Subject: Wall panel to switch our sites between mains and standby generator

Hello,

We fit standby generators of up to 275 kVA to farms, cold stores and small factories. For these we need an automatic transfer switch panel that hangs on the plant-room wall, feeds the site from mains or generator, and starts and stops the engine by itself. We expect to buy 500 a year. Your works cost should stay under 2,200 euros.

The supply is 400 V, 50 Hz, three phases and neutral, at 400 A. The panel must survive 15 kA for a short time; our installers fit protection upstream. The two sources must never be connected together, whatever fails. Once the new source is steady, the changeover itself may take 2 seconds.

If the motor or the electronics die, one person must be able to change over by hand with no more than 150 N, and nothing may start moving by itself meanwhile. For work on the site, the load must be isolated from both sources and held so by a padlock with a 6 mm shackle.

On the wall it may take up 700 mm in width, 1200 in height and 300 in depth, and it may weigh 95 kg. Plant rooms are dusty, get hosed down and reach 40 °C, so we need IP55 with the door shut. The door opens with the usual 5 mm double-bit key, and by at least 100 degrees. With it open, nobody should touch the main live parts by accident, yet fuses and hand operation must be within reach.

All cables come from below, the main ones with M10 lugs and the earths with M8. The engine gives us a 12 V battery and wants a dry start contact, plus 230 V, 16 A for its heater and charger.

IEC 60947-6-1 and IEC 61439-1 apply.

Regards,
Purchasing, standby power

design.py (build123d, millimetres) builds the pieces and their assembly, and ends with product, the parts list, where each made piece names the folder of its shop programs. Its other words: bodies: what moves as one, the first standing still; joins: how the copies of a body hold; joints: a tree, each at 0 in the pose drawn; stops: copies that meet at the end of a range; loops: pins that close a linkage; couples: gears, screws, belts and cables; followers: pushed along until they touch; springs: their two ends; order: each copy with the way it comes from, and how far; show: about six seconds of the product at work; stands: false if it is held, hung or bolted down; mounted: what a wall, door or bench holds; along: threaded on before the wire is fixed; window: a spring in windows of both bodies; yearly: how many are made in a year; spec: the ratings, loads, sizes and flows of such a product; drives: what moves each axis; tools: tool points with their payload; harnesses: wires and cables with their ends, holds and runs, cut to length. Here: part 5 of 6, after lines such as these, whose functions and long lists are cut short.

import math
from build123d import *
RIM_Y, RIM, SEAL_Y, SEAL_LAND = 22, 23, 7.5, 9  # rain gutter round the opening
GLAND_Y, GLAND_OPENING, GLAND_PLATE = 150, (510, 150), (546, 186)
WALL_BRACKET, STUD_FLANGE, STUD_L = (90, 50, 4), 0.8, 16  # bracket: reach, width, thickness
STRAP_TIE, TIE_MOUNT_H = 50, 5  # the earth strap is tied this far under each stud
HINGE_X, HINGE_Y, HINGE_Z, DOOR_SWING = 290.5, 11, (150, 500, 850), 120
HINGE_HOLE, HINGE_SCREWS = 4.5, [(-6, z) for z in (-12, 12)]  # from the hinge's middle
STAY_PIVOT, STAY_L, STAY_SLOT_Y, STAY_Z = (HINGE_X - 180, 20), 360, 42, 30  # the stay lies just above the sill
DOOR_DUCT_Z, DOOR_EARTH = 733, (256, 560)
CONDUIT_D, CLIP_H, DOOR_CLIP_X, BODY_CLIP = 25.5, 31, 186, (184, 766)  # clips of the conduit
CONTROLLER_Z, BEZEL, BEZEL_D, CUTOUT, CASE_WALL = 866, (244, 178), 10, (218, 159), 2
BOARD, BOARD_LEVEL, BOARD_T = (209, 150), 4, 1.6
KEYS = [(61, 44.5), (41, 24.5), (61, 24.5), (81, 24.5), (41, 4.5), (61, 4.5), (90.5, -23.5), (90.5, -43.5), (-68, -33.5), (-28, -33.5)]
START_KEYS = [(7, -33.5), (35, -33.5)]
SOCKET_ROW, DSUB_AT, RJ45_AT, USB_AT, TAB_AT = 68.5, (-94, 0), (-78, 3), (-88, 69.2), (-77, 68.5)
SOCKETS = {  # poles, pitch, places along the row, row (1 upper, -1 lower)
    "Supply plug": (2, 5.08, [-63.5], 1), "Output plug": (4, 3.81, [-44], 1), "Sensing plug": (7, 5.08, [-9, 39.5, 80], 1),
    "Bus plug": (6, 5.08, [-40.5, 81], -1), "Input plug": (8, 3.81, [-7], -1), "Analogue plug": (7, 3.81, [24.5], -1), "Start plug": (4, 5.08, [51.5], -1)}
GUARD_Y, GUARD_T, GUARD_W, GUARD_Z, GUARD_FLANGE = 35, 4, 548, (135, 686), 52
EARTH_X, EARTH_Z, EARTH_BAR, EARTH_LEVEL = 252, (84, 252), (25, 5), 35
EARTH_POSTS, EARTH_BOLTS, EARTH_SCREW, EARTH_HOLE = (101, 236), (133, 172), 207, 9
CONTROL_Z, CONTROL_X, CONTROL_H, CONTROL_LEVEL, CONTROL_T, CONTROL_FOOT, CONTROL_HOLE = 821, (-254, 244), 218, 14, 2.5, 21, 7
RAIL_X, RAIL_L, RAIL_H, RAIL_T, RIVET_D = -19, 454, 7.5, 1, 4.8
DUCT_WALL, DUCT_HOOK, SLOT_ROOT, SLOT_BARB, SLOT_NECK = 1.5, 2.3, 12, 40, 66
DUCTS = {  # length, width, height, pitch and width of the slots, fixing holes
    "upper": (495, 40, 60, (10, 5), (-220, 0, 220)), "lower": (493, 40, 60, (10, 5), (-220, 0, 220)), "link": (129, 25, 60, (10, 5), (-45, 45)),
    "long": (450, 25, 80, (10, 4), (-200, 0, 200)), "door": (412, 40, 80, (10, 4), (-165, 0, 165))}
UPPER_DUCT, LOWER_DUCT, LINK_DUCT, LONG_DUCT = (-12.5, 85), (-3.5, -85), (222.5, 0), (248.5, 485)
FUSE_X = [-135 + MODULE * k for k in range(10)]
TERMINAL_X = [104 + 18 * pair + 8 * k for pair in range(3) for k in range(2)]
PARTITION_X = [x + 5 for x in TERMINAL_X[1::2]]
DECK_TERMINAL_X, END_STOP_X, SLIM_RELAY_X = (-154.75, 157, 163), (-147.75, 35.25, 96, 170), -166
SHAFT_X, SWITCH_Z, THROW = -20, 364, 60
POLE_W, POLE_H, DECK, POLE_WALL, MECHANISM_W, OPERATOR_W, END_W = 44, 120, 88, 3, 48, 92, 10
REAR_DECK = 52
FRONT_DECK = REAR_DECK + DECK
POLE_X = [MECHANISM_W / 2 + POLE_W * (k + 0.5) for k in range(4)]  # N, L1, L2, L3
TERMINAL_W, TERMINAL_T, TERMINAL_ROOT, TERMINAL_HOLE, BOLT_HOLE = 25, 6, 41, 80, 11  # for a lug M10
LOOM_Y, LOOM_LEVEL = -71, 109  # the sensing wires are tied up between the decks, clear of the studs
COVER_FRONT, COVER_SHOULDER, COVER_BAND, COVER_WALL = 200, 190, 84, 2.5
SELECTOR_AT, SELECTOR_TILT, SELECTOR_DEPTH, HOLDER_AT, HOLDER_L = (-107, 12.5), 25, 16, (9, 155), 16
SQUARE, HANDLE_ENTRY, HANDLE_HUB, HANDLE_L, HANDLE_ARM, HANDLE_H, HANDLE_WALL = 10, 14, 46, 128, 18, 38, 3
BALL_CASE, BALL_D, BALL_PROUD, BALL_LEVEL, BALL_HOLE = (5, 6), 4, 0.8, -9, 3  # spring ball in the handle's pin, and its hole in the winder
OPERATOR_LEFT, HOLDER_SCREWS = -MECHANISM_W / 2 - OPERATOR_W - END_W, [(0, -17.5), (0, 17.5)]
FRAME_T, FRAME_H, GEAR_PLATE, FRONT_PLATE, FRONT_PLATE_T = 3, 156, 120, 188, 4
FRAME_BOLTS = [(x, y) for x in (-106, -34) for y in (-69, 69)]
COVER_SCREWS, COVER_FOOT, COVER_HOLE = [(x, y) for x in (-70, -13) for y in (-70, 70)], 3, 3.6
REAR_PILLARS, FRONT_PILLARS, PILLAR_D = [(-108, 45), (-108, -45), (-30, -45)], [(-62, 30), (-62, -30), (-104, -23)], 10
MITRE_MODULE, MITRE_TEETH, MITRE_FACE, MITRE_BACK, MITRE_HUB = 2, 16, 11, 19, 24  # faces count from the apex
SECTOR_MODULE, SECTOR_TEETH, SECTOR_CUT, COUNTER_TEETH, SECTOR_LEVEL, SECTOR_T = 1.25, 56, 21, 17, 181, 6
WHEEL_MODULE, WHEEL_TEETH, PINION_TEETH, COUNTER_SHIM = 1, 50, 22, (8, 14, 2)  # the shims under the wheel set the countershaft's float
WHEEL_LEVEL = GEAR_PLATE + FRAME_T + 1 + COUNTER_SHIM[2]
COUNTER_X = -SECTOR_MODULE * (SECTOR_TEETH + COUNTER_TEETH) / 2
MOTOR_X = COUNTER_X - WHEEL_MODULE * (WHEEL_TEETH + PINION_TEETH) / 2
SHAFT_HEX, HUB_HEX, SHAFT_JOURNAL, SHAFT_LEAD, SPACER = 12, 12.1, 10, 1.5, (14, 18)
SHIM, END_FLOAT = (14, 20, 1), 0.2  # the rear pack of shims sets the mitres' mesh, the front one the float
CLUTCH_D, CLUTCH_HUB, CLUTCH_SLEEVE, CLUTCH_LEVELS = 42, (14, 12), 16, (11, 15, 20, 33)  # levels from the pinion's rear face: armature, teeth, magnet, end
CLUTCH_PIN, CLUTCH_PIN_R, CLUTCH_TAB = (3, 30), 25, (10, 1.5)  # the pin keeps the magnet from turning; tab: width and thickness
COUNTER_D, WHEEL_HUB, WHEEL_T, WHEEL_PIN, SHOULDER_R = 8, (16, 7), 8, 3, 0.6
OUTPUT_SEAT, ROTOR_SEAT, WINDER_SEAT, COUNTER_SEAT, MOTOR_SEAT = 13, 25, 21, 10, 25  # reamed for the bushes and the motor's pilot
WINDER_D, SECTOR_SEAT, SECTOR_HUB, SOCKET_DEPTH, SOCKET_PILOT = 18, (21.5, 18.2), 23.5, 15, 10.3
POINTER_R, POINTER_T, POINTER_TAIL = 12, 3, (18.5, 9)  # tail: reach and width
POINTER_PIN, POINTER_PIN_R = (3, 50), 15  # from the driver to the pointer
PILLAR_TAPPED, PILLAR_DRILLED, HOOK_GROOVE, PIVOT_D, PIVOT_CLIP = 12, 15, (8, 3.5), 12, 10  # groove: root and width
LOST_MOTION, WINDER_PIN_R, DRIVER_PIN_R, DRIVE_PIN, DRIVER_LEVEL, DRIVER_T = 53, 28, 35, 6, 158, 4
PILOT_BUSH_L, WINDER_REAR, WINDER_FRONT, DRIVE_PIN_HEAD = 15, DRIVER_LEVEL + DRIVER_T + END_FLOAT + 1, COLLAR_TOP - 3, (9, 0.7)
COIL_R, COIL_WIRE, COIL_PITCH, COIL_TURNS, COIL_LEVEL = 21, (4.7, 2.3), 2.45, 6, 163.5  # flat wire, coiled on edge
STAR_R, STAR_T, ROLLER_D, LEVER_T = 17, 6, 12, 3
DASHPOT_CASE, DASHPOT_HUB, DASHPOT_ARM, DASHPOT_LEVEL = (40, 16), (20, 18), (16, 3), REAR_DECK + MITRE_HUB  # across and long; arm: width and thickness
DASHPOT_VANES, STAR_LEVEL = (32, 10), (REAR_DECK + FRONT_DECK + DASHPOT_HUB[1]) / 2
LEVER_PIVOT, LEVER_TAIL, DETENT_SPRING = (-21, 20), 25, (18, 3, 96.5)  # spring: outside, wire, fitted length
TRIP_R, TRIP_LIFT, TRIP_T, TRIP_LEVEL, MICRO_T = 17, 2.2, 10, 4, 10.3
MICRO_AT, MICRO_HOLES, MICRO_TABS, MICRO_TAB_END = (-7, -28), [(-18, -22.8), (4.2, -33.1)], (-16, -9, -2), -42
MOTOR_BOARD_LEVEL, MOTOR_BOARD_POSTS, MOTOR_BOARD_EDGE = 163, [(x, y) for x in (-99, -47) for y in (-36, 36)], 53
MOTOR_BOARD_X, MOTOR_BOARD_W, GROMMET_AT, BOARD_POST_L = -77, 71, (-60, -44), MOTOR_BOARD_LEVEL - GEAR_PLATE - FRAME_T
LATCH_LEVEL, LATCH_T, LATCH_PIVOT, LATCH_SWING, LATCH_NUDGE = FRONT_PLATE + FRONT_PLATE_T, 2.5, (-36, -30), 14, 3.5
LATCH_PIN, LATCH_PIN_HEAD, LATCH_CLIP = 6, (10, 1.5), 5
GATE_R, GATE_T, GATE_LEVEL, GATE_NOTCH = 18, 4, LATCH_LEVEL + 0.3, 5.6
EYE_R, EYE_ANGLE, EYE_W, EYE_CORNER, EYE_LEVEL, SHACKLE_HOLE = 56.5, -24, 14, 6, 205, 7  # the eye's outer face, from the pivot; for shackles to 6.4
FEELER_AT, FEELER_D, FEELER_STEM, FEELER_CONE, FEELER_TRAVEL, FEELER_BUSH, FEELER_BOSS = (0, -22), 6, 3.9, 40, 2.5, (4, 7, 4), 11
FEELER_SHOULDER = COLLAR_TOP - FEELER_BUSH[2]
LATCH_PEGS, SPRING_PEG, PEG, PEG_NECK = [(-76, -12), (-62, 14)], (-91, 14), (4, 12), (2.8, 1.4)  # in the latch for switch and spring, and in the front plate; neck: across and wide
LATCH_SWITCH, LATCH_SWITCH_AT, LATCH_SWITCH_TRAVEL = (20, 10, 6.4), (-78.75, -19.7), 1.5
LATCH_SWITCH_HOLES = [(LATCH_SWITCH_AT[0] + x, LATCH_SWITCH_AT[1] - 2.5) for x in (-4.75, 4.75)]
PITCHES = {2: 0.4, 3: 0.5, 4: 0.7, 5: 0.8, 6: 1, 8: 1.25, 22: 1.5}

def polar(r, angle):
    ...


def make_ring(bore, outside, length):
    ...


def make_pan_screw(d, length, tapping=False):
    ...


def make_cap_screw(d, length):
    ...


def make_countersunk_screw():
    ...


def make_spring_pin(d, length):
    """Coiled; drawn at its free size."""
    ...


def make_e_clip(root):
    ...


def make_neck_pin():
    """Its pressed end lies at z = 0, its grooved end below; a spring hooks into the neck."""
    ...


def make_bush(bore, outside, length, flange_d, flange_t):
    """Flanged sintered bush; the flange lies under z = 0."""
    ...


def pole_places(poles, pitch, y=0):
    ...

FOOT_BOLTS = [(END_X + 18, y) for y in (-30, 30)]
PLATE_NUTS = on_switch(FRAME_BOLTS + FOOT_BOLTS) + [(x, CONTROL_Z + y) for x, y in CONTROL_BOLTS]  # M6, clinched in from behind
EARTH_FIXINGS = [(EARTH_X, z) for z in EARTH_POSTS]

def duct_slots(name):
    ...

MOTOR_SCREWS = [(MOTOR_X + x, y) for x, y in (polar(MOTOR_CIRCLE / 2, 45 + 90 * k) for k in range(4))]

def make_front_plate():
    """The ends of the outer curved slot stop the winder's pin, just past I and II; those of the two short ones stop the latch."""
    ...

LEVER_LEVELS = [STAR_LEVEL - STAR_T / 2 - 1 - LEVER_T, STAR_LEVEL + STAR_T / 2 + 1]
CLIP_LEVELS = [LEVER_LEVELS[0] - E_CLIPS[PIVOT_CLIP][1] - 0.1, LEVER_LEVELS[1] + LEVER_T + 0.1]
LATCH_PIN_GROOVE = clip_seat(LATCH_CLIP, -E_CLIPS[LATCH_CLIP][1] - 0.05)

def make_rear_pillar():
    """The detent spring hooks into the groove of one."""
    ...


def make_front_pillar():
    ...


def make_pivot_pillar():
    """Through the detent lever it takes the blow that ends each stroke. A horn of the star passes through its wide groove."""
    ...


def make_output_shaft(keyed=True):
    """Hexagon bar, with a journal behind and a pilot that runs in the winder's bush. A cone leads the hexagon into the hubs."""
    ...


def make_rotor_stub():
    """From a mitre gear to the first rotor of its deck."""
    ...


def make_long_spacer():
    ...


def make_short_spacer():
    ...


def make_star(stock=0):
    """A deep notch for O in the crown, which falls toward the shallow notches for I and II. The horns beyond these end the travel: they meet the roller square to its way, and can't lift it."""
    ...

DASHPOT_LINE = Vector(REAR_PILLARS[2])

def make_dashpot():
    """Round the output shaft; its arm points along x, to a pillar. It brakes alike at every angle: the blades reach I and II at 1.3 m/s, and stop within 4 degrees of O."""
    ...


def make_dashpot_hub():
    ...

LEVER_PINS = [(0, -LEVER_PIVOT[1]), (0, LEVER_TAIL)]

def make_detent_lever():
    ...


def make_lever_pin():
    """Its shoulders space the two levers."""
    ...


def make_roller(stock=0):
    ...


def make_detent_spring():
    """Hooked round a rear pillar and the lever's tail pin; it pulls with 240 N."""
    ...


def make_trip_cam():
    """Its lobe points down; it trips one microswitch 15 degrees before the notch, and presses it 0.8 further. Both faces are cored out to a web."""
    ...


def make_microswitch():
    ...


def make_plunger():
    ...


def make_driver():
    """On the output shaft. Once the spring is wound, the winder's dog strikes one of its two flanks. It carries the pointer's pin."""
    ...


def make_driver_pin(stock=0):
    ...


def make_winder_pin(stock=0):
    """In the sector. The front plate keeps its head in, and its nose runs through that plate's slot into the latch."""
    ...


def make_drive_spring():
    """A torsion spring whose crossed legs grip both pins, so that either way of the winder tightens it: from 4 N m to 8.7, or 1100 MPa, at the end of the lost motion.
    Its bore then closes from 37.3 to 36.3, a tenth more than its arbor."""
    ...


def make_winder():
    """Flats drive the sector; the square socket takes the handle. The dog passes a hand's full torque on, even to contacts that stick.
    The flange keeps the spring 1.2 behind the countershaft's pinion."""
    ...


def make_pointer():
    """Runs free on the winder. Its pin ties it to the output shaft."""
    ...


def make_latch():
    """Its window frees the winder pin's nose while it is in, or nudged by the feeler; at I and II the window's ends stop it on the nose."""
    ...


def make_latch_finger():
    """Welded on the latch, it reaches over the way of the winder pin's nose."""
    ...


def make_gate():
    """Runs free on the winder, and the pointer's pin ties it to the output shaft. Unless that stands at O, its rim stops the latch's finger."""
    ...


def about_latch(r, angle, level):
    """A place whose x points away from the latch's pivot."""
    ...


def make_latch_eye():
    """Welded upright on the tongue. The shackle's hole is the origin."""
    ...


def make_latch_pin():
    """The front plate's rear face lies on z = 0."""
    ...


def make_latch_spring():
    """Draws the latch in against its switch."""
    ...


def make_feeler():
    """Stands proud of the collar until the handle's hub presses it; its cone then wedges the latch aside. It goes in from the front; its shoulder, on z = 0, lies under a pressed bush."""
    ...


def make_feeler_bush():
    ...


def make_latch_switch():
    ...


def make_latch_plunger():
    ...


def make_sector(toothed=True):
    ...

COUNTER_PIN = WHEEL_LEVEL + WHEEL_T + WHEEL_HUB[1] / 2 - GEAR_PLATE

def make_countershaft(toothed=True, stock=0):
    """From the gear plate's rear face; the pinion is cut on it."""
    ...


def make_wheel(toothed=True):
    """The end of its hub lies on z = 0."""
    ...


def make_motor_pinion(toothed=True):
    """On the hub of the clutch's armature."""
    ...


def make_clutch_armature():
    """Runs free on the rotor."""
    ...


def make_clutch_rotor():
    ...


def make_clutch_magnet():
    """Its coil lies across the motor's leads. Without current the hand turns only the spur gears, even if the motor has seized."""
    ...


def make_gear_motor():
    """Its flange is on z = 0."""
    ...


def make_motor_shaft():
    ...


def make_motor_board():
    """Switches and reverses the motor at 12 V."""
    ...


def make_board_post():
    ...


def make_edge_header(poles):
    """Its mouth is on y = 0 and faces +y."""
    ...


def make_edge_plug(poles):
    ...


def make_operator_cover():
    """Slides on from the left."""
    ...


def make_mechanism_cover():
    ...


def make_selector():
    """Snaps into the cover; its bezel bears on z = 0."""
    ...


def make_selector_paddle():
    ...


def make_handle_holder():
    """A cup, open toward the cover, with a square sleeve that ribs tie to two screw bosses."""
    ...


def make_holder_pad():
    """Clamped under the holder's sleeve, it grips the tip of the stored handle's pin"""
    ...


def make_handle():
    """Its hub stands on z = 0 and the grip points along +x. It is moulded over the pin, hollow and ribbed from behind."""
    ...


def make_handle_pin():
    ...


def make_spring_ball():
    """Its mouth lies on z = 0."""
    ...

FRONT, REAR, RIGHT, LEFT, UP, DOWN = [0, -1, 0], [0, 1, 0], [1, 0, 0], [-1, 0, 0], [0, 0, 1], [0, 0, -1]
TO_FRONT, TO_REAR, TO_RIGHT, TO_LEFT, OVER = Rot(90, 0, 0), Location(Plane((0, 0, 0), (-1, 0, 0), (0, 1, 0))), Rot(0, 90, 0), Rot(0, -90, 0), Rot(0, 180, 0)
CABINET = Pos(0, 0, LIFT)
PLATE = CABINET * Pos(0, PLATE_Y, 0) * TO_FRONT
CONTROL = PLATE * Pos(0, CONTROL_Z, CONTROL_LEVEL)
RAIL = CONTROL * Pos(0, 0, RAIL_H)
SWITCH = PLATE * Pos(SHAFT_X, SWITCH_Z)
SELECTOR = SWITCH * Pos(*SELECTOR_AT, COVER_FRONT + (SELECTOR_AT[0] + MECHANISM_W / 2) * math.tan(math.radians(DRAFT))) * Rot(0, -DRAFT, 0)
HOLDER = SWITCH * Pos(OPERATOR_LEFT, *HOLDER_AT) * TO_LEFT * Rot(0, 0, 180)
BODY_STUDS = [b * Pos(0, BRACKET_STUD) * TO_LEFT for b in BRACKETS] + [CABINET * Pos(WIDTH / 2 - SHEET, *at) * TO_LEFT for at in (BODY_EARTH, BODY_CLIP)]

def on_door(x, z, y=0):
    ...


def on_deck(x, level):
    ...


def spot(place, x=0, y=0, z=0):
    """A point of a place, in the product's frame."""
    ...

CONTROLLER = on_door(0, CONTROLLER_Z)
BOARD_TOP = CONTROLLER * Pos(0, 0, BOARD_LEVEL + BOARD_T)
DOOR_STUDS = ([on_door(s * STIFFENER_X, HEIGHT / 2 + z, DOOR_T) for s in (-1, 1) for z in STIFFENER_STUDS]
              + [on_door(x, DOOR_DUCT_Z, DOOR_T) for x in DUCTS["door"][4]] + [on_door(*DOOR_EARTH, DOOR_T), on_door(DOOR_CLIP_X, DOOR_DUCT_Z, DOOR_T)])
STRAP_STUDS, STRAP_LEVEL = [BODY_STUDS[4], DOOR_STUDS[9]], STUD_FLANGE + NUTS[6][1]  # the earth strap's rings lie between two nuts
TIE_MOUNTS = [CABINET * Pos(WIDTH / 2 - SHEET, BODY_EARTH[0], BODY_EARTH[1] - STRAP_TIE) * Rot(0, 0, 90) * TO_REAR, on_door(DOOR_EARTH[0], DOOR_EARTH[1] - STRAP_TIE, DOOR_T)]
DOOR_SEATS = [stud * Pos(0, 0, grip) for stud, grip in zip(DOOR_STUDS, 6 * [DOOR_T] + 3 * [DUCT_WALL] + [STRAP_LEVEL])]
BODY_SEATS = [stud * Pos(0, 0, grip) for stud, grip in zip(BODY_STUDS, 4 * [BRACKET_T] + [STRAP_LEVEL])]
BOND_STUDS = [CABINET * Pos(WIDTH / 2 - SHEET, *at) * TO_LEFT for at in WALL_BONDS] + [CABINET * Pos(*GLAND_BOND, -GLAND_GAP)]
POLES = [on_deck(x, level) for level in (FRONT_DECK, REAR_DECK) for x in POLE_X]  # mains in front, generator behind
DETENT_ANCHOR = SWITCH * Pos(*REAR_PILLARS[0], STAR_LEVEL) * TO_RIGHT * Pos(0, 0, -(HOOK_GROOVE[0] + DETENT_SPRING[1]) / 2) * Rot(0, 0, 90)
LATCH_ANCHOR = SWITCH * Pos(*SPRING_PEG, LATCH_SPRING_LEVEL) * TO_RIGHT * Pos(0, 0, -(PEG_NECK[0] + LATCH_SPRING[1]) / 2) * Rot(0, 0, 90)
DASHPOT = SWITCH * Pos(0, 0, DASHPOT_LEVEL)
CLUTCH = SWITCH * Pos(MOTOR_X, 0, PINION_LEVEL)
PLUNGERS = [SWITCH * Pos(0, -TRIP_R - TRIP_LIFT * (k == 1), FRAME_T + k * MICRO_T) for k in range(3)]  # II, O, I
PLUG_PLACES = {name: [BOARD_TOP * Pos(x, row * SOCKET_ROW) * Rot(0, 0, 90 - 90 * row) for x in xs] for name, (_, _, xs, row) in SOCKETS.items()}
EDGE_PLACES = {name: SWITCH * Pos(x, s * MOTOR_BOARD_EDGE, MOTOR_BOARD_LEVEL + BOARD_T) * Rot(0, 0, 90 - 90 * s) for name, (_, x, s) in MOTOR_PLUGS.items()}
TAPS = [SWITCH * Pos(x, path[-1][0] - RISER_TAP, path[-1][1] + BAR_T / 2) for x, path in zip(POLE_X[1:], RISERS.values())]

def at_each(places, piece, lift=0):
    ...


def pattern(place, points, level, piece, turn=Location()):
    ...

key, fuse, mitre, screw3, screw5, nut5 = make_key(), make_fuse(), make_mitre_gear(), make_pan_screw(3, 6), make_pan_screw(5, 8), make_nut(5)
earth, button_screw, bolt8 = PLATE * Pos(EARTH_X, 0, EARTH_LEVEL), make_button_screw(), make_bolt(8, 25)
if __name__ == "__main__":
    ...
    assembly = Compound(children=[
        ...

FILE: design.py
        SWITCH * Pos(0, 0, FRONT_PLATE) * make_front_plate(),  # Front plate-1
        *pattern(SWITCH, REAR_PILLARS, FRAME_T, make_rear_pillar()),  # Rear pillar
        SWITCH * Pos(*LEVER_PIVOT, FRAME_T) * make_pivot_pillar(),  # Pivot pillar-1
        *pattern(SWITCH, FRONT_PILLARS, GEAR_PLATE + FRAME_T, make_front_pillar()),  # Front pillar
        *pattern(SWITCH, REAR_PILLARS + [LEVER_PIVOT], 0, make_cap_screw(5, 12), OVER),  # Pillar screw
        *pattern(SWITCH, REAR_PILLARS + [LEVER_PIVOT], GEAR_PLATE + FRAME_T, make_cap_screw(5, 12)),  # Pillar screw
        *pattern(SWITCH, FRONT_PILLARS, GEAR_PLATE, make_cap_screw(4, 10), OVER),  # Gear plate screw
        *pattern(SWITCH, FRONT_PILLARS, FRONT_PLATE + FRONT_PLATE_T, make_countersunk_screw()),  # Front plate screw
        SWITCH * Pos(0, 0, FRAME_T) * OVER * make_bush(SHAFT_JOURNAL, OUTPUT_SEAT, FRAME_T, 18, 1),  # Output bush-1
        SWITCH * Pos(0, 0, FRONT_PLATE) * make_bush(WINDER_D, WINDER_SEAT, FRONT_PLATE_T, 25, 1),  # Winder bush-1
        *at_each([on_deck(MECHANISM_W / 2 - FRAME_T, level) for level in (FRONT_DECK, REAR_DECK)], make_bush(22, ROTOR_SEAT, FRAME_T, 28, 2)),  # Rotor bush
        *at_each([SWITCH * Pos(COUNTER_X, 0, GEAR_PLATE + FRAME_T) * OVER, SWITCH * Pos(COUNTER_X, 0, FRONT_PLATE)], make_bush(COUNTER_D, COUNTER_SEAT, FRAME_T, 15, 1)),  # Counter bush
        SWITCH * make_output_shaft(),  # Output shaft-1
        *at_each([SWITCH * Pos(0, 0, FRONT_DECK) * Rot(180, 0, 0), SWITCH * Pos(0, 0, REAR_DECK)], mitre),  # Mitre gear
        *at_each([on_deck(0, FRONT_DECK), on_deck(0, REAR_DECK)], mitre),  # Mitre gear
        *at_each([on_deck(0, FRONT_DECK), on_deck(0, REAR_DECK)], make_rotor_stub()),  # Rotor stub
        *at_each([SWITCH * Pos(0, 0, z) for z in (TRIP_LEVEL + 3 * TRIP_T + SHIM[2], FRONT_DECK - MITRE_FACE)], make_long_spacer()),  # Long spacer
        *at_each([SWITCH * Pos(0, 0, z) for z in (TRIP_LEVEL + 3 * TRIP_T, DRIVER_LEVEL - SHIM[2])], make_ring(*SHIM)),  # Shim pack
        *at_each([SWITCH * Pos(0, 0, z) for z in (DASHPOT_LEVEL + DASHPOT_HUB[1], STAR_LEVEL + STAR_T / 2)], make_short_spacer()),  # Short spacer
        SWITCH * Pos(0, 0, STAR_LEVEL) * make_star(),  # Star-1
        *at_each([SWITCH * Pos(*LEVER_PIVOT, z) for z in LEVER_LEVELS], make_detent_lever()),  # Detent lever
        *pattern(SWITCH * Pos(*LEVER_PIVOT), LEVER_PINS, STAR_LEVEL, make_lever_pin()),  # Lever pin
        SWITCH * Pos(LEVER_PIVOT[0], 0, STAR_LEVEL - STAR_T / 2 - 0.9) * make_roller(),  # Roller-1
        *at_each([SWITCH * Pos(*LEVER_PIVOT, z) for z in CLIP_LEVELS], make_e_clip(PIVOT_CLIP)),  # Lever clip
        DETENT_ANCHOR * make_detent_spring(),  # Detent spring-1
        DASHPOT * Rot(0, 0, math.degrees(math.atan2(DASHPOT_LINE.Y, DASHPOT_LINE.X))) * make_dashpot(),  # Dashpot-1
        DASHPOT * make_dashpot_hub(),  # Dashpot hub-1
        *at_each([SWITCH * Pos(0, 0, TRIP_LEVEL + k * TRIP_T) * Rot(0, 0, (k - 1) * THROW) for k in range(3)], make_trip_cam()),  # Trip cam
        *at_each([SWITCH * Pos(0, 0, FRAME_T + k * MICRO_T) for k in range(3)], make_microswitch()),  # Microswitch
        *at_each(PLUNGERS, make_plunger()),  # Plunger
        *pattern(SWITCH, MICRO_HOLES, FRAME_T + 3 * MICRO_T, make_cap_screw(3, 35)),  # Microswitch screw
        SWITCH * Pos(0, 0, DRIVER_LEVEL) * make_driver(),  # Driver-1
        SWITCH * Pos(-DRIVER_PIN_R, 0, DRIVER_LEVEL) * OVER * make_driver_pin(),  # Driver pin-1
        SWITCH * Pos(0, 0, COIL_LEVEL) * make_drive_spring(),  # Drive spring-1
        SWITCH * Pos(0, 0, SECTOR_LEVEL) * make_winder(),  # Winder-1
        SWITCH * Pos(0, 0, WINDER_REAR) * make_bush(SHAFT_JOURNAL, OUTPUT_SEAT, PILOT_BUSH_L, 18, 1),  # Pilot bush-1
        SWITCH * Pos(0, 0, SECTOR_LEVEL) * make_sector(),  # Sector-1
        SWITCH * Pos(-WINDER_PIN_R, 0, SECTOR_LEVEL + SECTOR_T) * make_winder_pin(),  # Winder pin-1
        SWITCH * Pos(0, 0, GATE_LEVEL) * make_gate(),  # Gate-1
        SWITCH * Pos(0, 0, WINDER_FRONT - POINTER_T) * make_pointer(),  # Pointer-1
        SWITCH * Pos(-POINTER_PIN_R, 0, WINDER_FRONT - POINTER_PIN[1]) * make_spring_pin(*POINTER_PIN),  # Pointer pin-1
        SWITCH * Pos(0, 0, LATCH_LEVEL) * make_latch(),  # Latch-1
        SWITCH * Pos(0, 0, LATCH_LEVEL + LATCH_T) * make_latch_finger(),  # Latch finger-1
        SWITCH * about_latch(EYE_R, EYE_ANGLE, EYE_LEVEL) * Plane.YZ.location * make_latch_eye(),  # Latch eye-1
        SWITCH * Pos(*LATCH_PIVOT, FRONT_PLATE) * make_latch_pin(),  # Latch pin-1
        SWITCH * Pos(*LATCH_PIVOT, FRONT_PLATE + LATCH_PIN_GROOVE[1]) * Rot(0, 0, 90) * make_e_clip(LATCH_CLIP),  # Latch clip-1
        *pattern(SWITCH, LATCH_PEGS + [SPRING_PEG], LATCH_LEVEL + LATCH_T, make_neck_pin()),  # Latch peg
        LATCH_ANCHOR * make_latch_spring(),  # Latch spring-1
        SWITCH * Pos(*FEELER_AT, FEELER_SHOULDER) * make_feeler(),  # Feeler-1
        SWITCH * Pos(*FEELER_AT, FEELER_SHOULDER) * make_feeler_bush(),  # Feeler bush-1
        SWITCH * Pos(0, 0, FRONT_PLATE) * make_latch_switch(),  # Latch switch-1
        SWITCH * Pos(0, 0, FRONT_PLATE) * make_latch_plunger(),  # Latch plunger-1

        *pattern(SWITCH, LATCH_SWITCH_HOLES, FRONT_PLATE - LATCH_SWITCH[2], make_cap_screw(2, 10), OVER),  # Latch switch screw
        SWITCH * Pos(COUNTER_X, 0, GEAR_PLATE) * make_countershaft(),  # Countershaft-1
        SWITCH * Pos(COUNTER_X, 0, WHEEL_LEVEL - COUNTER_SHIM[2]) * make_ring(*COUNTER_SHIM),  # Counter shim-1
        SWITCH * Pos(COUNTER_X, 0, WHEEL_LEVEL + WHEEL_T + WHEEL_HUB[1]) * OVER * make_wheel(),  # Gear wheel-1
        SWITCH * Pos(COUNTER_X, WHEEL_HUB[0] / 2, GEAR_PLATE + COUNTER_PIN) * TO_FRONT * make_spring_pin(WHEEL_PIN, WHEEL_HUB[0]),  # Wheel pin-1
        CLUTCH * make_motor_pinion(),  # Motor pinion-1
        CLUTCH * make_clutch_armature(),  # Clutch armature-1
        CLUTCH * make_clutch_rotor(),  # Clutch rotor-1
        CLUTCH * make_clutch_magnet(),  # Clutch magnet-1
        SWITCH * Pos(MOTOR_X - CLUTCH_PIN_R, 0, GEAR_PLATE) * make_spring_pin(*CLUTCH_PIN),  # Clutch pin-1
        SWITCH * Pos(MOTOR_X, 0, GEAR_PLATE) * make_gear_motor(),  # Gear motor-1
        SWITCH * Pos(MOTOR_X, 0, GEAR_PLATE) * make_motor_shaft(),  # Motor shaft-1
        *pattern(SWITCH, MOTOR_SCREWS, GEAR_PLATE + FRAME_T, button_screw),  # Motor screw
        SWITCH * Pos(0, 0, MOTOR_BOARD_LEVEL) * make_motor_board(),  # Motor board-1
        *pattern(SWITCH, MOTOR_BOARD_POSTS, GEAR_PLATE + FRAME_T, make_board_post()),  # Board post
        *pattern(SWITCH, MOTOR_BOARD_POSTS, MOTOR_BOARD_LEVEL + BOARD_T, screw3),  # Board screw
        EDGE_PLACES["Power"] * make_edge_header(3),  # Power header-1
        EDGE_PLACES["Command"] * make_edge_header(5),  # Command header-1
        EDGE_PLACES["Status"] * make_edge_header(6),  # Status header-1
        EDGE_PLACES["Power"] * make_edge_plug(3),  # Power plug-1
        EDGE_PLACES["Command"] * make_edge_plug(5),  # Command plug-1
        EDGE_PLACES["Status"] * make_edge_plug(6),  # Status plug-1
        *pattern(SWITCH, FRAME_BOLTS + FOOT_BOLTS, FRAME_T, make_cap_screw(6, 12)),  # Switch bolt
        SWITCH * make_operator_cover(),  # Operator cover-1
        SWITCH * make_mechanism_cover(),  # Mechanism cover-1
        *pattern(SWITCH, COVER_SCREWS, FRAME_T + COVER_FOOT, screw3),  # Cover screw
        SELECTOR * make_selector(),  # Selector-1
        SELECTOR * Pos(0, 0, -3) * Rot(-SELECTOR_TILT, 0, 0) * make_selector_paddle(),  # Selector paddle-1
        HOLDER * make_handle_holder(),  # Handle holder-1
        HOLDER * make_holder_pad(),  # Holder pad-1
        *pattern(HOLDER, HOLDER_SCREWS, -COVER_WALL, make_pan_screw(3.5, 13, True), OVER),  # Holder screw
        HOLDER * Pos(0, 0, HOLDER_L) * make_handle(),  # Handle-1
        HOLDER * Pos(0, 0, HOLDER_L) * make_handle_pin(),  # Handle pin-1
        HOLDER * Pos(0, SQUARE / 2, HOLDER_L + BALL_LEVEL) * Rot(-90, 0, 0) * make_spring_ball(),  # Spring ball-1
    ])


# ---------------------------------------------------------------- wiring
# Supplies
#   mains, 400 V 400 A, at the front deck: fuses 1 to 3, 1 mm2 to the controller's source A
#   generator, 400 V 400 A, at the rear deck: fuses 4 to 6, 1 mm2 to source B
#   engine battery, 12 V 6 A, at terminals 1 and 2: fuse 7, 1 mm2 to the controller and the start relay; fuse 10, 1 mm2 to the operator
#   load side L3 and N, 230 V 16 A: fuse 8 and the neutral cartridge beside it, 4 mm2 to terminals 5 and 6, for the engine's heater and charger
#   what no fuse of the panel protects is laid proof against short circuits (IEC 61439-1, 8.6.4): in PTFE, under 3 m long, and sleeved and tied between the decks;
#     only the battery's wires to fuses 7 and 10 are plain, and need a fuse of 16 A at most at the battery
#   earth: 16 mm2 from the bar to the right wall and on to the gland plate, 6 mm2 to the door
# Loads and signals
#   gear motor, 12 V 4.4 A: from fuse 10 and terminal 2, with earth 3 x 1 mm2 to the power plug; the motor board switches and reverses
#   clutch, 0.7 A: across the motor's leads, so that it is closed only while the motor is fed
#   selector and latch switch, 12 V: in series in the feed of the motor board's relays and gate driver, each on a plug
#   commands I and II, and positions I and II of the microswitches: 5 x 1 mm2 between the command plug and the controller
#   start contact, dry, at terminals 3 and 4; test and inhibit inputs at deck terminal 2

DOOR_FACE = on_door(0, 0)
TRUNK_LEVEL = 40
UPPER_FORKS, LOWER_FORKS, DOOR_FORKS = (-105, -35, 35, 195), (-105, -35, 25, 90), (-110, -20, 25)
ENDS, HOLDS, RUNS = {}, {}, []


def way(place, x=0, y=0, z=0):
    return [round(v, 3) for v in ((place * Pos(x, y, z)).position - place.position).normalized()]


def wire_end(name, on, by, place, at, out, **more):
    ENDS[name] = {"on": on, "by": by, "at": spot(place, *at), "out": way(place, *out), **more}


def fork(name, place, at, along, **more):
    HOLDS[name] = {"at": spot(place, *at), "along": way(place, *along), **more}


def free_from(name):
    """Where the free wire begins: behind the terminal, or at the hold."""
    if name in HOLDS:
        return Vector(HOLDS[name]["at"])
    end = ENDS[name]
    return Vector(end["at"]) + Vector(end["out"]) * {"ferrule": 5, "ring": 11, "spade": 12}[end["by"].split()[0]]


def run(first, last, place=Location(), *points, radius=0, **more):
    """Wires bent by hand through the points, and cut to the length of that way; thick bundles round its corners by the radius."""
    points = [spot(place, *p) for p in points]
    corners = [free_from(first), *map(Vector, points), free_from(last)]
    legs = [b - a for a, b in zip(corners, corners[1:])]
    turns = [math.radians(a.get_angle(b)) for a, b in zip(legs, legs[1:])]
    length = sum(leg.length for leg in legs) - radius * sum(2 * math.tan(turn / 2) - turn for turn in turns)
    RUNS.append({"via": [first, math.ceil(length), *points, last], "dressed": True, **more})


def rail_end(name, on, x, y, z, by="ferrule", **more):
    """A terminal on the rail: its wires go through the nearest slot, and along the duct to the next fork."""
    duct, (middle, duct_y), forks = ("upper", UPPER_DUCT, UPPER_FORKS) if y > 0 else ("lower", LOWER_DUCT, LOWER_FORKS)
    side, level = math.copysign(1, y), z + RAIL_H
    slot = min((middle + s for s in duct_slots(duct)), key=lambda s: abs(s - x))
    wire_end(name, on, by, RAIL, (x, y, z), (0, side), **more)
    run(name, f"{duct} {next(k for k, f in enumerate(forks, 1) if f > slot + 22)}", CONTROL,
        (slot, duct_y - 24 * side, level), (slot, duct_y - 14 * side, level), (slot + 5, duct_y - 3 * side, level), **{"in": f"{duct.capitalize()} duct-1"})


def lay_control_section():
    level = TRUNK_LEVEL - CONTROL_LEVEL
    for duct, y, forks in (("upper", UPPER_DUCT[1], UPPER_FORKS), ("lower", LOWER_DUCT[1], (*LOWER_FORKS, 238))):
        for k, x in enumerate(forks, 1):
            fork(f"{duct} {k}", CONTROL, (x, y, level), (1, 0))
        for k in range(1, len(forks)):
            run(f"{duct} {k}", f"{duct} {k + 1}", **{"in": f"{duct.capitalize()} duct-1"})
    x = LINK_DUCT[0]
    run("upper 4", "lower 5", CONTROL, (x - 6, 79, level), (x, 62, level), (x, -66, level), (x + 4, -80, level), **{"in": "Link duct-1"})
    for k, x in enumerate(FUSE_X, 1):
        rail_end(f"F{k} top", f"Fuse holder-{k}", x, 38, 21)
        rail_end(f"F{k} foot", f"Fuse holder-{k}", x, -38, 21)
    for k, x in enumerate(TERMINAL_X, 1):
        rail_end(f"X{k}", f"Terminal block-{k}", x, 22, 20)
    for name, k, y, z in (("minus top", 1, 33, 19), ("minus foot", 1, -33, 19), ("test", 2, 33, 19), ("inhibit", 2, 17, 45), ("interlock", 3, 33, 19)):
        rail_end(name, f"Deck terminal-{k}", DECK_TERMINAL_X[k - 1], y, z)
    for name, y, z in (("start common", 38, 11), ("start make", 29, 28)):
        rail_end(name, "Relay socket-1", SLIM_RELAY_X + 3.75, y, z)
    rail_end("start coil", "Relay socket-1", SLIM_RELAY_X, -46, 11, row=RIGHT, pitch=7.5)


def lay_power_section():
    duct_x, inside = LONG_DUCT[0], {"in": "Long duct-1"}
    for k, z in enumerate((330, 505, 680), 1):
        fork(f"long {k}", PLATE, (duct_x, z, 55), (0, 1))
    run("long 1", "long 2", **inside)
    run("long 2", "long 3", **inside)
    run("long 3", "lower 5", PLATE, (duct_x + 2, 706, 46), (duct_x + 6, 736, 40), radius=12)
    wire_end("earth", "Earth bar-1", "ring M5", PLATE, (EARTH_X, EARTH_SCREW, EARTH_LEVEL + EARTH_BAR[1]), (-1, 2), row=FRONT)
    run("earth", "long 1", PLATE, (239, 236, 46), (duct_x - 2, 262, 55), **inside)

    # the operator's bundle sags, and gathers the sensing wires between the decks
    fork("sag", SWITCH, (-32, -110, 160), (1, 0))
    for name, use in (("power", "Power"), ("command", "Command")):  # J4 and J5 of the motor board
        wire_end(name, f"{use} plug-1", "ferrule", EDGE_PLACES[use], (0, 14, 4.5), (0, 1), row=RIGHT, pitch=5.08)
    run("power", "sag", SWITCH, (-76, -91, 168), (-57, -106, 164))
    run("command", "sag", SWITCH, (-55, -90, 168), (-47, -105, 164))
    for k, (phase, x) in enumerate(zip(PHASES, POLE_X), 1):
        fork(f"loom {k}", SWITCH, (x + 0.75 * POLE_W, LOOM_Y, LOOM_LEVEL), (1, 0), **({"tie": f"Loom mount-{k // 2 + 1}"} if k % 2 else {}))
        for source, bolt, level, s in (("mains", k, FRONT_DECK, -1), ("generator", k + 4, REAR_DECK, 1)):
            wire_end(f"{source} {phase}", f"Terminal bolt-{bolt}", "ring M10", SWITCH, (x, -TERMINAL_HOLE, level + s * TERMINAL_T / 2), (1, 1), row=way(SWITCH, z=s))
            run(f"{source} {phase}", f"loom {k}", SWITCH, (x + 14, LOOM_Y + 2, level + s * 9), (x + 20, LOOM_Y, LOOM_LEVEL - s * 8))
        if k > 1:
            run(f"loom {k - 1}", f"loom {k}", cover="sleeve")
    run("sag", "loom 1", SWITCH, (4, -100, 145), (46, -77, 112), cover="ties")
    run("loom 4", "long 1", PLATE, (216, 294, 90), (226, 296, 64), (243, 302, 56), (duct_x, 315, 55), cover="sleeve")

    # load side
    fork("pair", PLATE, (181, 518, 84), (4, -3, -1))
    wire_end("load N", "Neutral bolt-1", "ring M10", SWITCH, (POLE_X[0], TERMINAL_HOLE, FRONT_DECK + TERMINAL_T / 2), (1, 1), row=FRONT)
    wire_end("load L3", "Riser L3-1", "ring M5", TAPS[2], (0, 0), (0, -1), row=FRONT)
    run("load N", "pair", PLATE, (52, 472, 138), (92, 502, 102), (150, 524, 92))
    run("load L3", "pair", PLATE, (160, 552, 84), (168, 532, 85))
    run("pair", "long 2", PLATE, (212, 488, 70), (234, 472, 57), (duct_x - 2, 483, 55), cover="ties")


def lay_door():
    # The conduit arches over the hinge side, from the long duct's top to the door duct's end.
    fork("conduit foot", BODY_STUDS[-1], (0, 0, STUD_FLANGE + CLIP_H), (1, 0), by="Conduit clip-1")
    fork("conduit mouth", DOOR_STUDS[-1], (0, 0, DUCT_WALL + CLIP_H), (1, 0), by="Conduit clip-2")
    run("long 3", "conduit foot", PLATE, (LONG_DUCT[0] + 1, 705, 60), (262, 740, 65))
    run("conduit foot", "conduit mouth", CABINET, (263, 180, 840), (260, 138, 903), (262, 78, 884), (267, 54, 806), (246, 42, 746), cover="grey conduit 19", dressed=False)
    last = "conduit mouth"
    for k, x in enumerate(DOOR_FORKS, 1):
        fork(f"door {k}", DOOR_FACE, (x, DOOR_DUCT_Z, 32), (1, 0))
        run(last, f"door {k}", **{"in": "Door duct-1"})
        last = f"door {k}"
    for name, plug, k in (("supply", "Supply plug", 1), ("source B", "Sensing plug", 2), ("source A", "Sensing plug", 3), ("inputs", "Input plug", 1),
                          ("starter", "Start plug", 1), ("breakers", "Bus plug", 2)):  # J1, J4, J3, J7, J10 and J9 of the controller board
        (poles, pitch, _, _), place = SOCKETS[plug], PLUG_PLACES[plug][k - 1]
        wire_end(name, f"{plug}-{k}", "ferrule", place, (0, 0, 4 * pitch), (0, 0, 1),
                 pins={str(n): spot(place, -x, 0, 4 * pitch) for n, (x, _) in enumerate(pole_places(poles, pitch), 1)})
    wire_end("screen", "Earth tab-1", "spade 6.3", BOARD_TOP, (*TAB_AT, 12), (0, 0, 1))
    duct_y = DOOR_DUCT_Z - CONTROLLER_Z
    fork("supply tie", CONTROLLER, (-62, 42, 42), (0, 1))
    run("supply", "supply tie", CONTROLLER, (-63.5, 65, 41), (-63, 55, 44))
    run("screen", "supply tie", CONTROLLER, (-75, 65, 41), (-67, 55, 44))
    for name, fork_number, x, *points in (
            ("supply tie", 1, -55, (-59, 6, 37), (-53, -56, 36)),
            ("source B", 3, 63, (39.5, 64, 48), (44, 45, 50), (57, 8, 42), (66, -48, 46), (65, -85, 50)),
            ("source A", 3, 93, (81, 64, 48), (93, 45, 50), (115, 6, 42), (126, -50, 42), (108, -90, 46)),
            ("inputs", 2, -5, (-7, -73, 40), (-6, -90, 42)),
            ("starter", 3, 57, (51, -73, 42), (55, -90, 42)),
            ("breakers", 3, 87, (82, -73, 44), (86, -90, 42))):
        run(name, f"door {fork_number}", CONTROLLER, *points, (x, duct_y + 24, 35), (x, duct_y + 15, 34), (x - 4, duct_y + 5, 33), cover="ties")


def wire(net, first, last, size="1 mm2 black", amps=0.5):
    return [net, *(end if "." in end else f"{end}.1" for end in (first, last)), size, amps]


PHASES = ("N", "L1", "L2", "L3")
GREEN_YELLOW, TAP, BLUE_TAP = "1 mm2 green-yellow", "1 mm2 black PTFE 600 V", "1 mm2 blue PTFE 600 V"
WIRES = [
    *[w for source, plug, fuses in (("mains", "source A", 0), ("generator", "source B", 3)) for k in (1, 2, 3) for w in (
        wire(f"{source} L{k}", f"{source} L{k}", f"F{fuses + k} top", TAP), wire(f"{source} L{k} fused", f"F{fuses + k} foot", f"{plug}.{7 - 2 * k}"))],
    wire("mains N", "mains N", "source A.7", BLUE_TAP), wire("generator N", "generator N", "source B.7", BLUE_TAP),
    wire("PE", "earth", "power.1", GREEN_YELLOW), wire("0V", "X2", "power.2", amps=5.1),
    wire("battery", "X1", "F10 top", amps=5.1), wire("operator +12V", "F10 foot", "power.3", amps=5.1),
    wire("PE", "earth", "screen", GREEN_YELLOW),
    wire("battery", "X1", "F7 top"), wire("+12V", "F7 foot", "supply.2"), wire("+12V", "F7 foot", "starter.2"),
    wire("0V", "X2", "minus top", "1 mm2 yellow"), wire("0V", "minus top", "supply.1"), wire("0V", "supply.1", "breakers.3"),
    wire("0V", "minus foot", "start coil.2"), wire("0V", "minus foot", "command.1"),
    wire("start", "starter.3", "start coil.1"), wire("start common", "start common", "X3"), wire("start make", "start make", "X4"),
    wire("interlock", "breakers.2", "interlock"), wire("interlock", "interlock", "breakers.6"),
    wire("close I", "breakers.5", "command.2"), wire("close II", "breakers.1", "command.3"), wire("at I", "command.4", "inputs.7"), wire("at II", "command.5", "inputs.8"),
    wire("test", "test", "inputs.1"), wire("inhibit", "inhibit", "inputs.6"),
    wire("load L3", "load L3", "F8 foot", "4 mm2 black PTFE 600 V", 16), wire("auxiliary L", "F8 top", "X5", "4 mm2 black", 16),
    wire("load N", "load N", "F9 foot", "4 mm2 blue PTFE 600 V", 16), wire("auxiliary N", "F9 top", "X6", "4 mm2 blue", 16)]
EARTH_STRAP = {
    "name": "Earth strap",
    "ends": {"body": {"on": "Body stud-5", "by": "ring M6", "at": spot(BODY_SEATS[-1]), "out": DOWN, "row": LEFT},
             "door": {"on": "Door stud-10", "by": "ring M6", "at": spot(DOOR_SEATS[-1]), "out": DOWN, "row": REAR}},
    "holds": {f"{side} tie": {"tie": f"Tie mount-{k}", "at": spot(TIE_MOUNTS[k - 1], z=TIE_MOUNT_H + 2.5), "along": DOWN} for k, side in enumerate(("body", "door"), 1)},
    "runs": [["body", 39.5, "body tie"], ["door tie", 39.5, "door"],
             {"via": ["body tie", 170, *(spot(CABINET, *p) for p in ((288, 56, 470), (276, 34, 440), (258, 16, 470))), "door tie"]}],
    "wires": [["PE", "body.1", "door.1", "6 mm2 green-yellow flex"]]}
BOND_ENDS = [{"on": f"Bond stud-{k}", "by": "ring M6", "at": spot(stud, z=STRAP_LEVEL), "out": out, "row": way(stud, z=1)} for k, (stud, out) in enumerate(zip(BOND_STUDS, (DOWN, DOWN, RIGHT)), 1)]
BAR_END = {"on": "Earth post bolt-1", "by": "ring M8", "at": spot(PLATE, *EARTH_FIXINGS[0], EARTH_LEVEL + EARTH_BAR[1]), "out": DOWN, "row": FRONT}
BONDS = [
    {"name": name, "ends": {"first": first, "last": last}, "runs": [["first", length, *(spot(CABINET, *p) for p in points), "last"]], "wires": [["PE", "first.1", "last.1", "16 mm2 green-yellow flex"]]}
    for name, first, length, points, last in (("Body bond", BAR_END, 150, [(260, 172, 42), (281, 126, 45)], BOND_ENDS[0]), ("Gland bond", BOND_ENDS[1], 106, [(286, 82, 30)], BOND_ENDS[2]))]
OPERATOR_LEADS = {
    "name": "Operator leads", "after": "@motor board",
    "ends": {"drive": {"board": "Motor board-1", "ref": "J1", "out": REAR}, "limits": {"board": "Motor board-1", "ref": "J2", "out": REAR},
             "motor": {"on": "Gear motor-1", "by": "lead", "at": spot(SWITCH, MOTOR_X, -20.5, GEAR_PLATE - 107), "out": DOWN, "row": RIGHT, "pitch": 3},
             **{name: {"on": f"Microswitch-{k + 1}", "by": "solder", "at": spot(SWITCH, MICRO_TABS[1], MICRO_TAB_END, FRAME_T + (k + 0.5) * MICRO_T), "out": DOWN, "row": LEFT, "pitch": 14}
                for k, name in enumerate(("II", "O", "I"))}},
    "holds": {"top": {"at": spot(SWITCH, *GROMMET_AT, GEAR_PLATE + 5), "along": FRONT}, "fork": {"at": spot(SWITCH, GROMMET_AT[0], -49, 90), "along": FRONT},
              "tie": {"tie": "Rear pillar-3", "at": spot(SWITCH, -23, -45, 55), "along": FRONT}},
    "runs": [{"via": via, "dressed": True} for via in (
        ["drive", 59, spot(SWITCH, -89, -35, 141), spot(SWITCH, -72, -44, 136), "top"], ["limits", 39, "top"], ["top", 36, "fork"], ["motor", 94, spot(SWITCH, MOTOR_X, -38, 19), "fork"],
        ["tie", 65, spot(SWITCH, -23, -38, 66), spot(SWITCH, -36, -35, 70), spot(SWITCH, -56, -46, 76), "fork"],
        *[[name, 52 - 10 * k, spot(SWITCH, -10 - 3 * k, -52, 12 + k * MICRO_T), "tie"] for k, name in enumerate(("II", "O", "I"))])],
    "wires": [wire("M+", "drive.1", "motor.1", "AWG18 red PTFE 600 V", 4.4), wire("M-", "drive.2", "motor.2", "AWG18 black PTFE 600 V", 4.4),
              *[wire("0V", a, b, "AWG24 black", 0.05) for a, b in (("limits.1", "I.1"), ("I.1", "O.1"), ("O.1", "II.1"))],
              *[wire(f"at {name}", f"limits.{k}", f"{name}.2", "AWG24 white", 0.05) for k, name in enumerate(("I", "O", "II"), 2)]]}
CLUTCH_LEADS = {
    "name": "Clutch leads", "after": "@motor board",
    "ends": {"board": {"board": "Motor board-1", "ref": "J8", "out": REAR},
             "coil": {"on": "Clutch magnet-1", "by": "lead", "at": spot(CLUTCH, *polar(CLUTCH_D / 2, -75), CLUTCH_LEVELS[2] + 3), "out": way(CLUTCH, *polar(1, -75)), "row": FRONT, "pitch": 2}},
    "runs": [{"via": ["coil", 54, *(spot(SWITCH, *p) for p in ((-71, -37, 148), (-77, -43, 147), (-84, -36, 146))), "board"], "dressed": True}],
    "wires": [wire(net, f"board.{k}", f"coil.{k}", "AWG24 brown PTFE 600 V", 0.7) for k, net in enumerate(("M+", "M-"), 1)]}
SELECTOR_LEADS = {  # long enough to be unplugged once the cover is drawn off
    "name": "Selector leads", "after": "@motor board",
    "ends": {"board": {"board": "Motor board-1", "ref": "J3", "out": FRONT},
             "selector": {"on": "Selector-1", "by": "solder", "at": spot(SELECTOR, 0, 8, -SELECTOR_DEPTH), "out": REAR, "row": RIGHT, "pitch": 5}},
    "runs": [{"via": ["board", 150, *(spot(SWITCH, *p) for p in ((-109, 36, 183), (-114, 35, 187), (-119, 36, 182), (-119, 44, 142), (-119, 36, 132), (-119, 14, 132), (-119, 7, 142), (-118, 16, 167), (-111, 20.5, 172))), "selector"], "dressed": True}],
    "wires": [wire(net, f"board.{k}", f"selector.{k}", "AWG24 red PTFE 600 V", 0.05) for k, net in enumerate(("+12V", "AUTO"), 1)]}
LATCH_LEADS = {
    "name": "Latch leads", "after": "@front plate",
    "ends": {"board": {"board": "Motor board-1", "ref": "J7", "out": FRONT},
             "switch": {"on": "Latch switch-1", "by": "solder", "at": spot(SWITCH, LATCH_SWITCH_AT[0] + 4, LATCH_SWITCH_AT[1] - 8.5, FRONT_PLATE - LATCH_SWITCH[2] / 2), "out": DOWN, "row": LEFT, "pitch": 8}},
    "runs": [{"via": ["board", 52, *(spot(SWITCH, *p) for p in ((-50, -25, 181), (-52, -36, 182), (-62, -42, 182), (-73, -39, 183))), "switch"], "dressed": True}],
    "wires": [wire(net, f"board.{k}", f"switch.{k}", "AWG24 red PTFE 600 V", 0.05) for k, net in enumerate(("AUTO", "ENABLE"), 1)]}

lay_control_section()
lay_power_section()
lay_door()


# ---------------------------------------------------------------- product

PAINT, ZINC, SWITCH_GREY, DUCT_GREY, BLACK, GREEN, IVORY = "#c9c8c0 paint", "zinc steel", "#55575a plastic", "#a3a29c plastic", "#101012 plastic", "#5fae68 plastic", "#e4e2d6 plastic"


def copies(name, count, first=1):
    return [f"{name}-{k}" for k in range(first, first + count)]


def made(names, material, finish, **more):
    return {name: {"folder": name.lower().replace(" ", "_"), "material": material, "finish": finish, **more} for name in names.split(", ")}


def bought(names, what, finish=None, **more):
    return {name: {"bought": what, **({"finish": finish} if finish else {}), **more} for name in names.split(", ")}


def thread(d, start, end, male=False):
    return {"male": male, "d": d, "pitch": PITCHES[d], "from": list(start), "to": list(end)}


def tapped(d, z0, z1, places=((0, 0),), male=False):
    return [thread(d, (x, y, z0), (x, y, z1), male) for x, y in places]


def pillar_threads(d, length):
    return tapped(d, 0, PILLAR_TAPPED) + tapped(d, length, length - PILLAR_TAPPED)


def put(names, way=None, travel=30):
    return {"put": [names] if isinstance(names, str) else names, **({"from": way, "travel": travel} if way else {})}


def lead(names, *path):
    return {"put": names, "path": list(path)}


def from_inside(names, x, z, *first):
    return lead(names, *first, [0, 0, min(-10, GUARD_Z[0] - 25 - z - sum(move[2] for move in first))], [-x / 2, GLAND_Y - RIM_Y, 0], [0, 0, -GUARD_Z[0]])


def onto_sill(names, lift=0):
    return lead(names, *[[0, 0, lift]] * (lift > 0), [0, GLAND_Y - STAY_SLOT_Y, 0], [60, 0, 0], [0, 0, -3 * STAY_Z])


def clip_on(name, x):
    """Hung on the rail's upper lip and swung in until the catch snaps."""
    return {"put": [name], "turn": {"at": spot(RAIL, x, 17.5, -0.5), "axis": LEFT, "angle": 8}, "path": [[0, 0, 2], [0, -80, 0]]}


def one_by_one(names, way, travel=30):
    return [put(name, way, travel) for name in names]


def group(name, *steps):
    return {"group": name, "steps": list(steps)}


def hinge(name, at, axis, on="cabinet", **more):
    return {"name": name, "type": "hinge", "on": on, "moves": name, "at": at, "axis": axis, **more}


def slide(name, at, axis, **more):
    return {"name": name, "type": "slide", "on": "cabinet", "moves": name, "at": at, "axis": axis, **more}


def blade_copies(k):
    deck, phase = divmod(k - 1, 4)
    return copies("Moving contact", 2, 6 * deck + 2 * phase - 1) if phase else copies("Neutral contact", 2, 2 * deck + 1)


def rotor_copies(deck):
    first = 4 * deck + 1
    return (copies("Rotor", 4, first) + copies("Contact pin", 4, first) + [c for k in range(4) for c in blade_copies(first + k)] + copies("Contact spring", 8, 2 * first - 1)
            + [f"Mitre gear-{deck + 3}", f"Rotor stub-{deck + 1}"])


def pole_groups(k):
    pair = (2 * k - 1, 2 * k)
    along = [0, *polar(1, 90 + THROW)]
    return [*[group(f"contact {n}", put(f"Terminal-{n}"), put(f"Fixed contact-{n}", way)) for n, way in zip(pair, (DOWN, UP))],
            group(f"rotor {k}", put(f"Rotor-{k}"), put(blade_copies(k), along, 80), put([f"Contact spring-{n}" for n in pair], along, 80), put(f"Contact pin-{k}", RIGHT, 45)),
            group(f"pole {k}", put(f"Left shell-{k}"), *one_by_one([f"@contact {n}" for n in pair] + [f"Pane-{k}", f"Arc filter-{k}"], RIGHT, 60), put(copies("Arc plate", 8, 8 * k - 7), RIGHT, 60),
                  {**put(f"@rotor {k}", RIGHT, 60), "turn": {"at": spot(POLES[k - 1]), "axis": RIGHT, "angle": 10}}, put(f"Right shell-{k}", RIGHT, 40))]


def tighten(joints, *path):
    return [lead([f"{name}-{k}" for k in joints], *path) for name in ("Conical washer", "Terminal nut")]


def bridge_steps(k):
    """Each phase is bolted up before its neighbour on the right is there, so that spanners reach into the bridge."""
    load, front, rear = 8 + k, 11 + k, 14 + k
    return [put(f"Bridge-{k}", UP, 50), put(f"Riser L{k}-1", RIGHT, 200), put([f"Terminal washer-{n}" for n in (load, front, rear)], REAR, 20),
            lead([f"Terminal bolt-{front}"], [0, 34, 0], [200, 0, 0]), put([f"Terminal bolt-{load}", f"Riser bolt-{k}"], REAR, 180),
            *tighten((load, front), [0, -180, 0]), *tighten([rear], [0, -25, 0], [200, 0, 0])]


RAIL_DEVICES = sorted([(SLIM_RELAY_X, "Relay socket-1"), *zip(FUSE_X, copies("Fuse holder", 10)), *zip(TERMINAL_X, copies("Terminal block", 6)),
                       *zip(PARTITION_X, copies("Partition", 3)), *zip(DECK_TERMINAL_X, copies("Deck terminal", 3)), *zip(END_STOP_X, copies("End stop", 4))])
RAIL_GROUPS = {"Relay socket-1": "@start relay", **{f"Fuse holder-{k}": f"@fuse holder {k}" for k in range(1, 11)}}
BOARD_SOCKETS = [c for name, places in PLUG_PLACES.items() for c in copies(name, len(places))] + ["Serial socket-1", "Network socket-1", "USB socket-1", "Earth tab-1"]
PLATE_CLINCH_NUTS = copies("Plate clinch nut", len(PLATE_NUTS))
CARTRIDGES = [*copies("Fuse", 7), "Auxiliary fuse-1", "Neutral cartridge-1", "Motor fuse-1"]
DUCT_NAMES = [name.capitalize() + " duct" for name in DUCTS]
MOTOR_RPM, MOTOR_TORQUE, GEAR_EFFICIENCY = 150, 2.3, 0.92
GEAR_RATIO = WHEEL_TEETH / PINION_TEETH * SECTOR_TEETH / COUNTER_TEETH
DRIVE_TORQUE = round(MOTOR_TORQUE * GEAR_RATIO * GEAR_EFFICIENCY, 1)
MOTOR = f"planetary gear motor 42 mm, 12 V DC 40 W, 1:24, {MOTOR_RPM} rpm, {MOTOR_TORQUE} N m"
FUSE_HOLDER = "fuse holder 10x38, 1 pole, 690 V 32 A, DIN foot"
MICROSWITCH = "microswitch 28 x 16 x 10.3, changeover, 250 V 5 A"
SMALL_SWITCH = "microswitch 20 x 10 x 6.4, changeover, 0.5 N, gold contacts, 30 V 0.1 A"
DASHPOT_UNIT = f"rotary vane dashpot {DASHPOT_CASE[0]} x {DASHPOT_HUB[1]}, 150 degrees, both ways, 6 N m at 40 rad/s, hexagon bore {SHAFT_HEX}, with torque arm"

CLUTCH_UNIT = f"electromagnetic tooth clutch {CLUTCH_D} mm, open without current, 12 V DC 8 W, 6 N m, armature hub on its own bearing"
ALL_KEYS = copies("Key", len(KEYS)) + copies("Start key", len(START_KEYS))
START_RELAY = "relay with socket 15.8 mm, coil 12 V DC 0.65 W, 2 changeover 8 A, DIN foot"
PADDLE_SWITCH = "paddle switch, snap-in, 250 V 6 A"
HANDLE_AXIS = spot(SWITCH, z=STAR_LEVEL)

product = {
    "name": "Automatic transfer switch panel, 400 A",
    "yearly": 500,
    "pieces": {
        **made("Back wall, Left wall, Right wall, Roof, Floor, Door, Gland plate", "steel DC01", PAINT),
        **made("Hinge knuckle", "structural steel S355", PAINT),
        **made("Hinge lug", "alloy steel 42CrMo4", ZINC, threads=[thread(4, (x, RIM_Y - HINGE_Y, z), (x, 3, z)) for x, z in HINGE_SCREWS]),
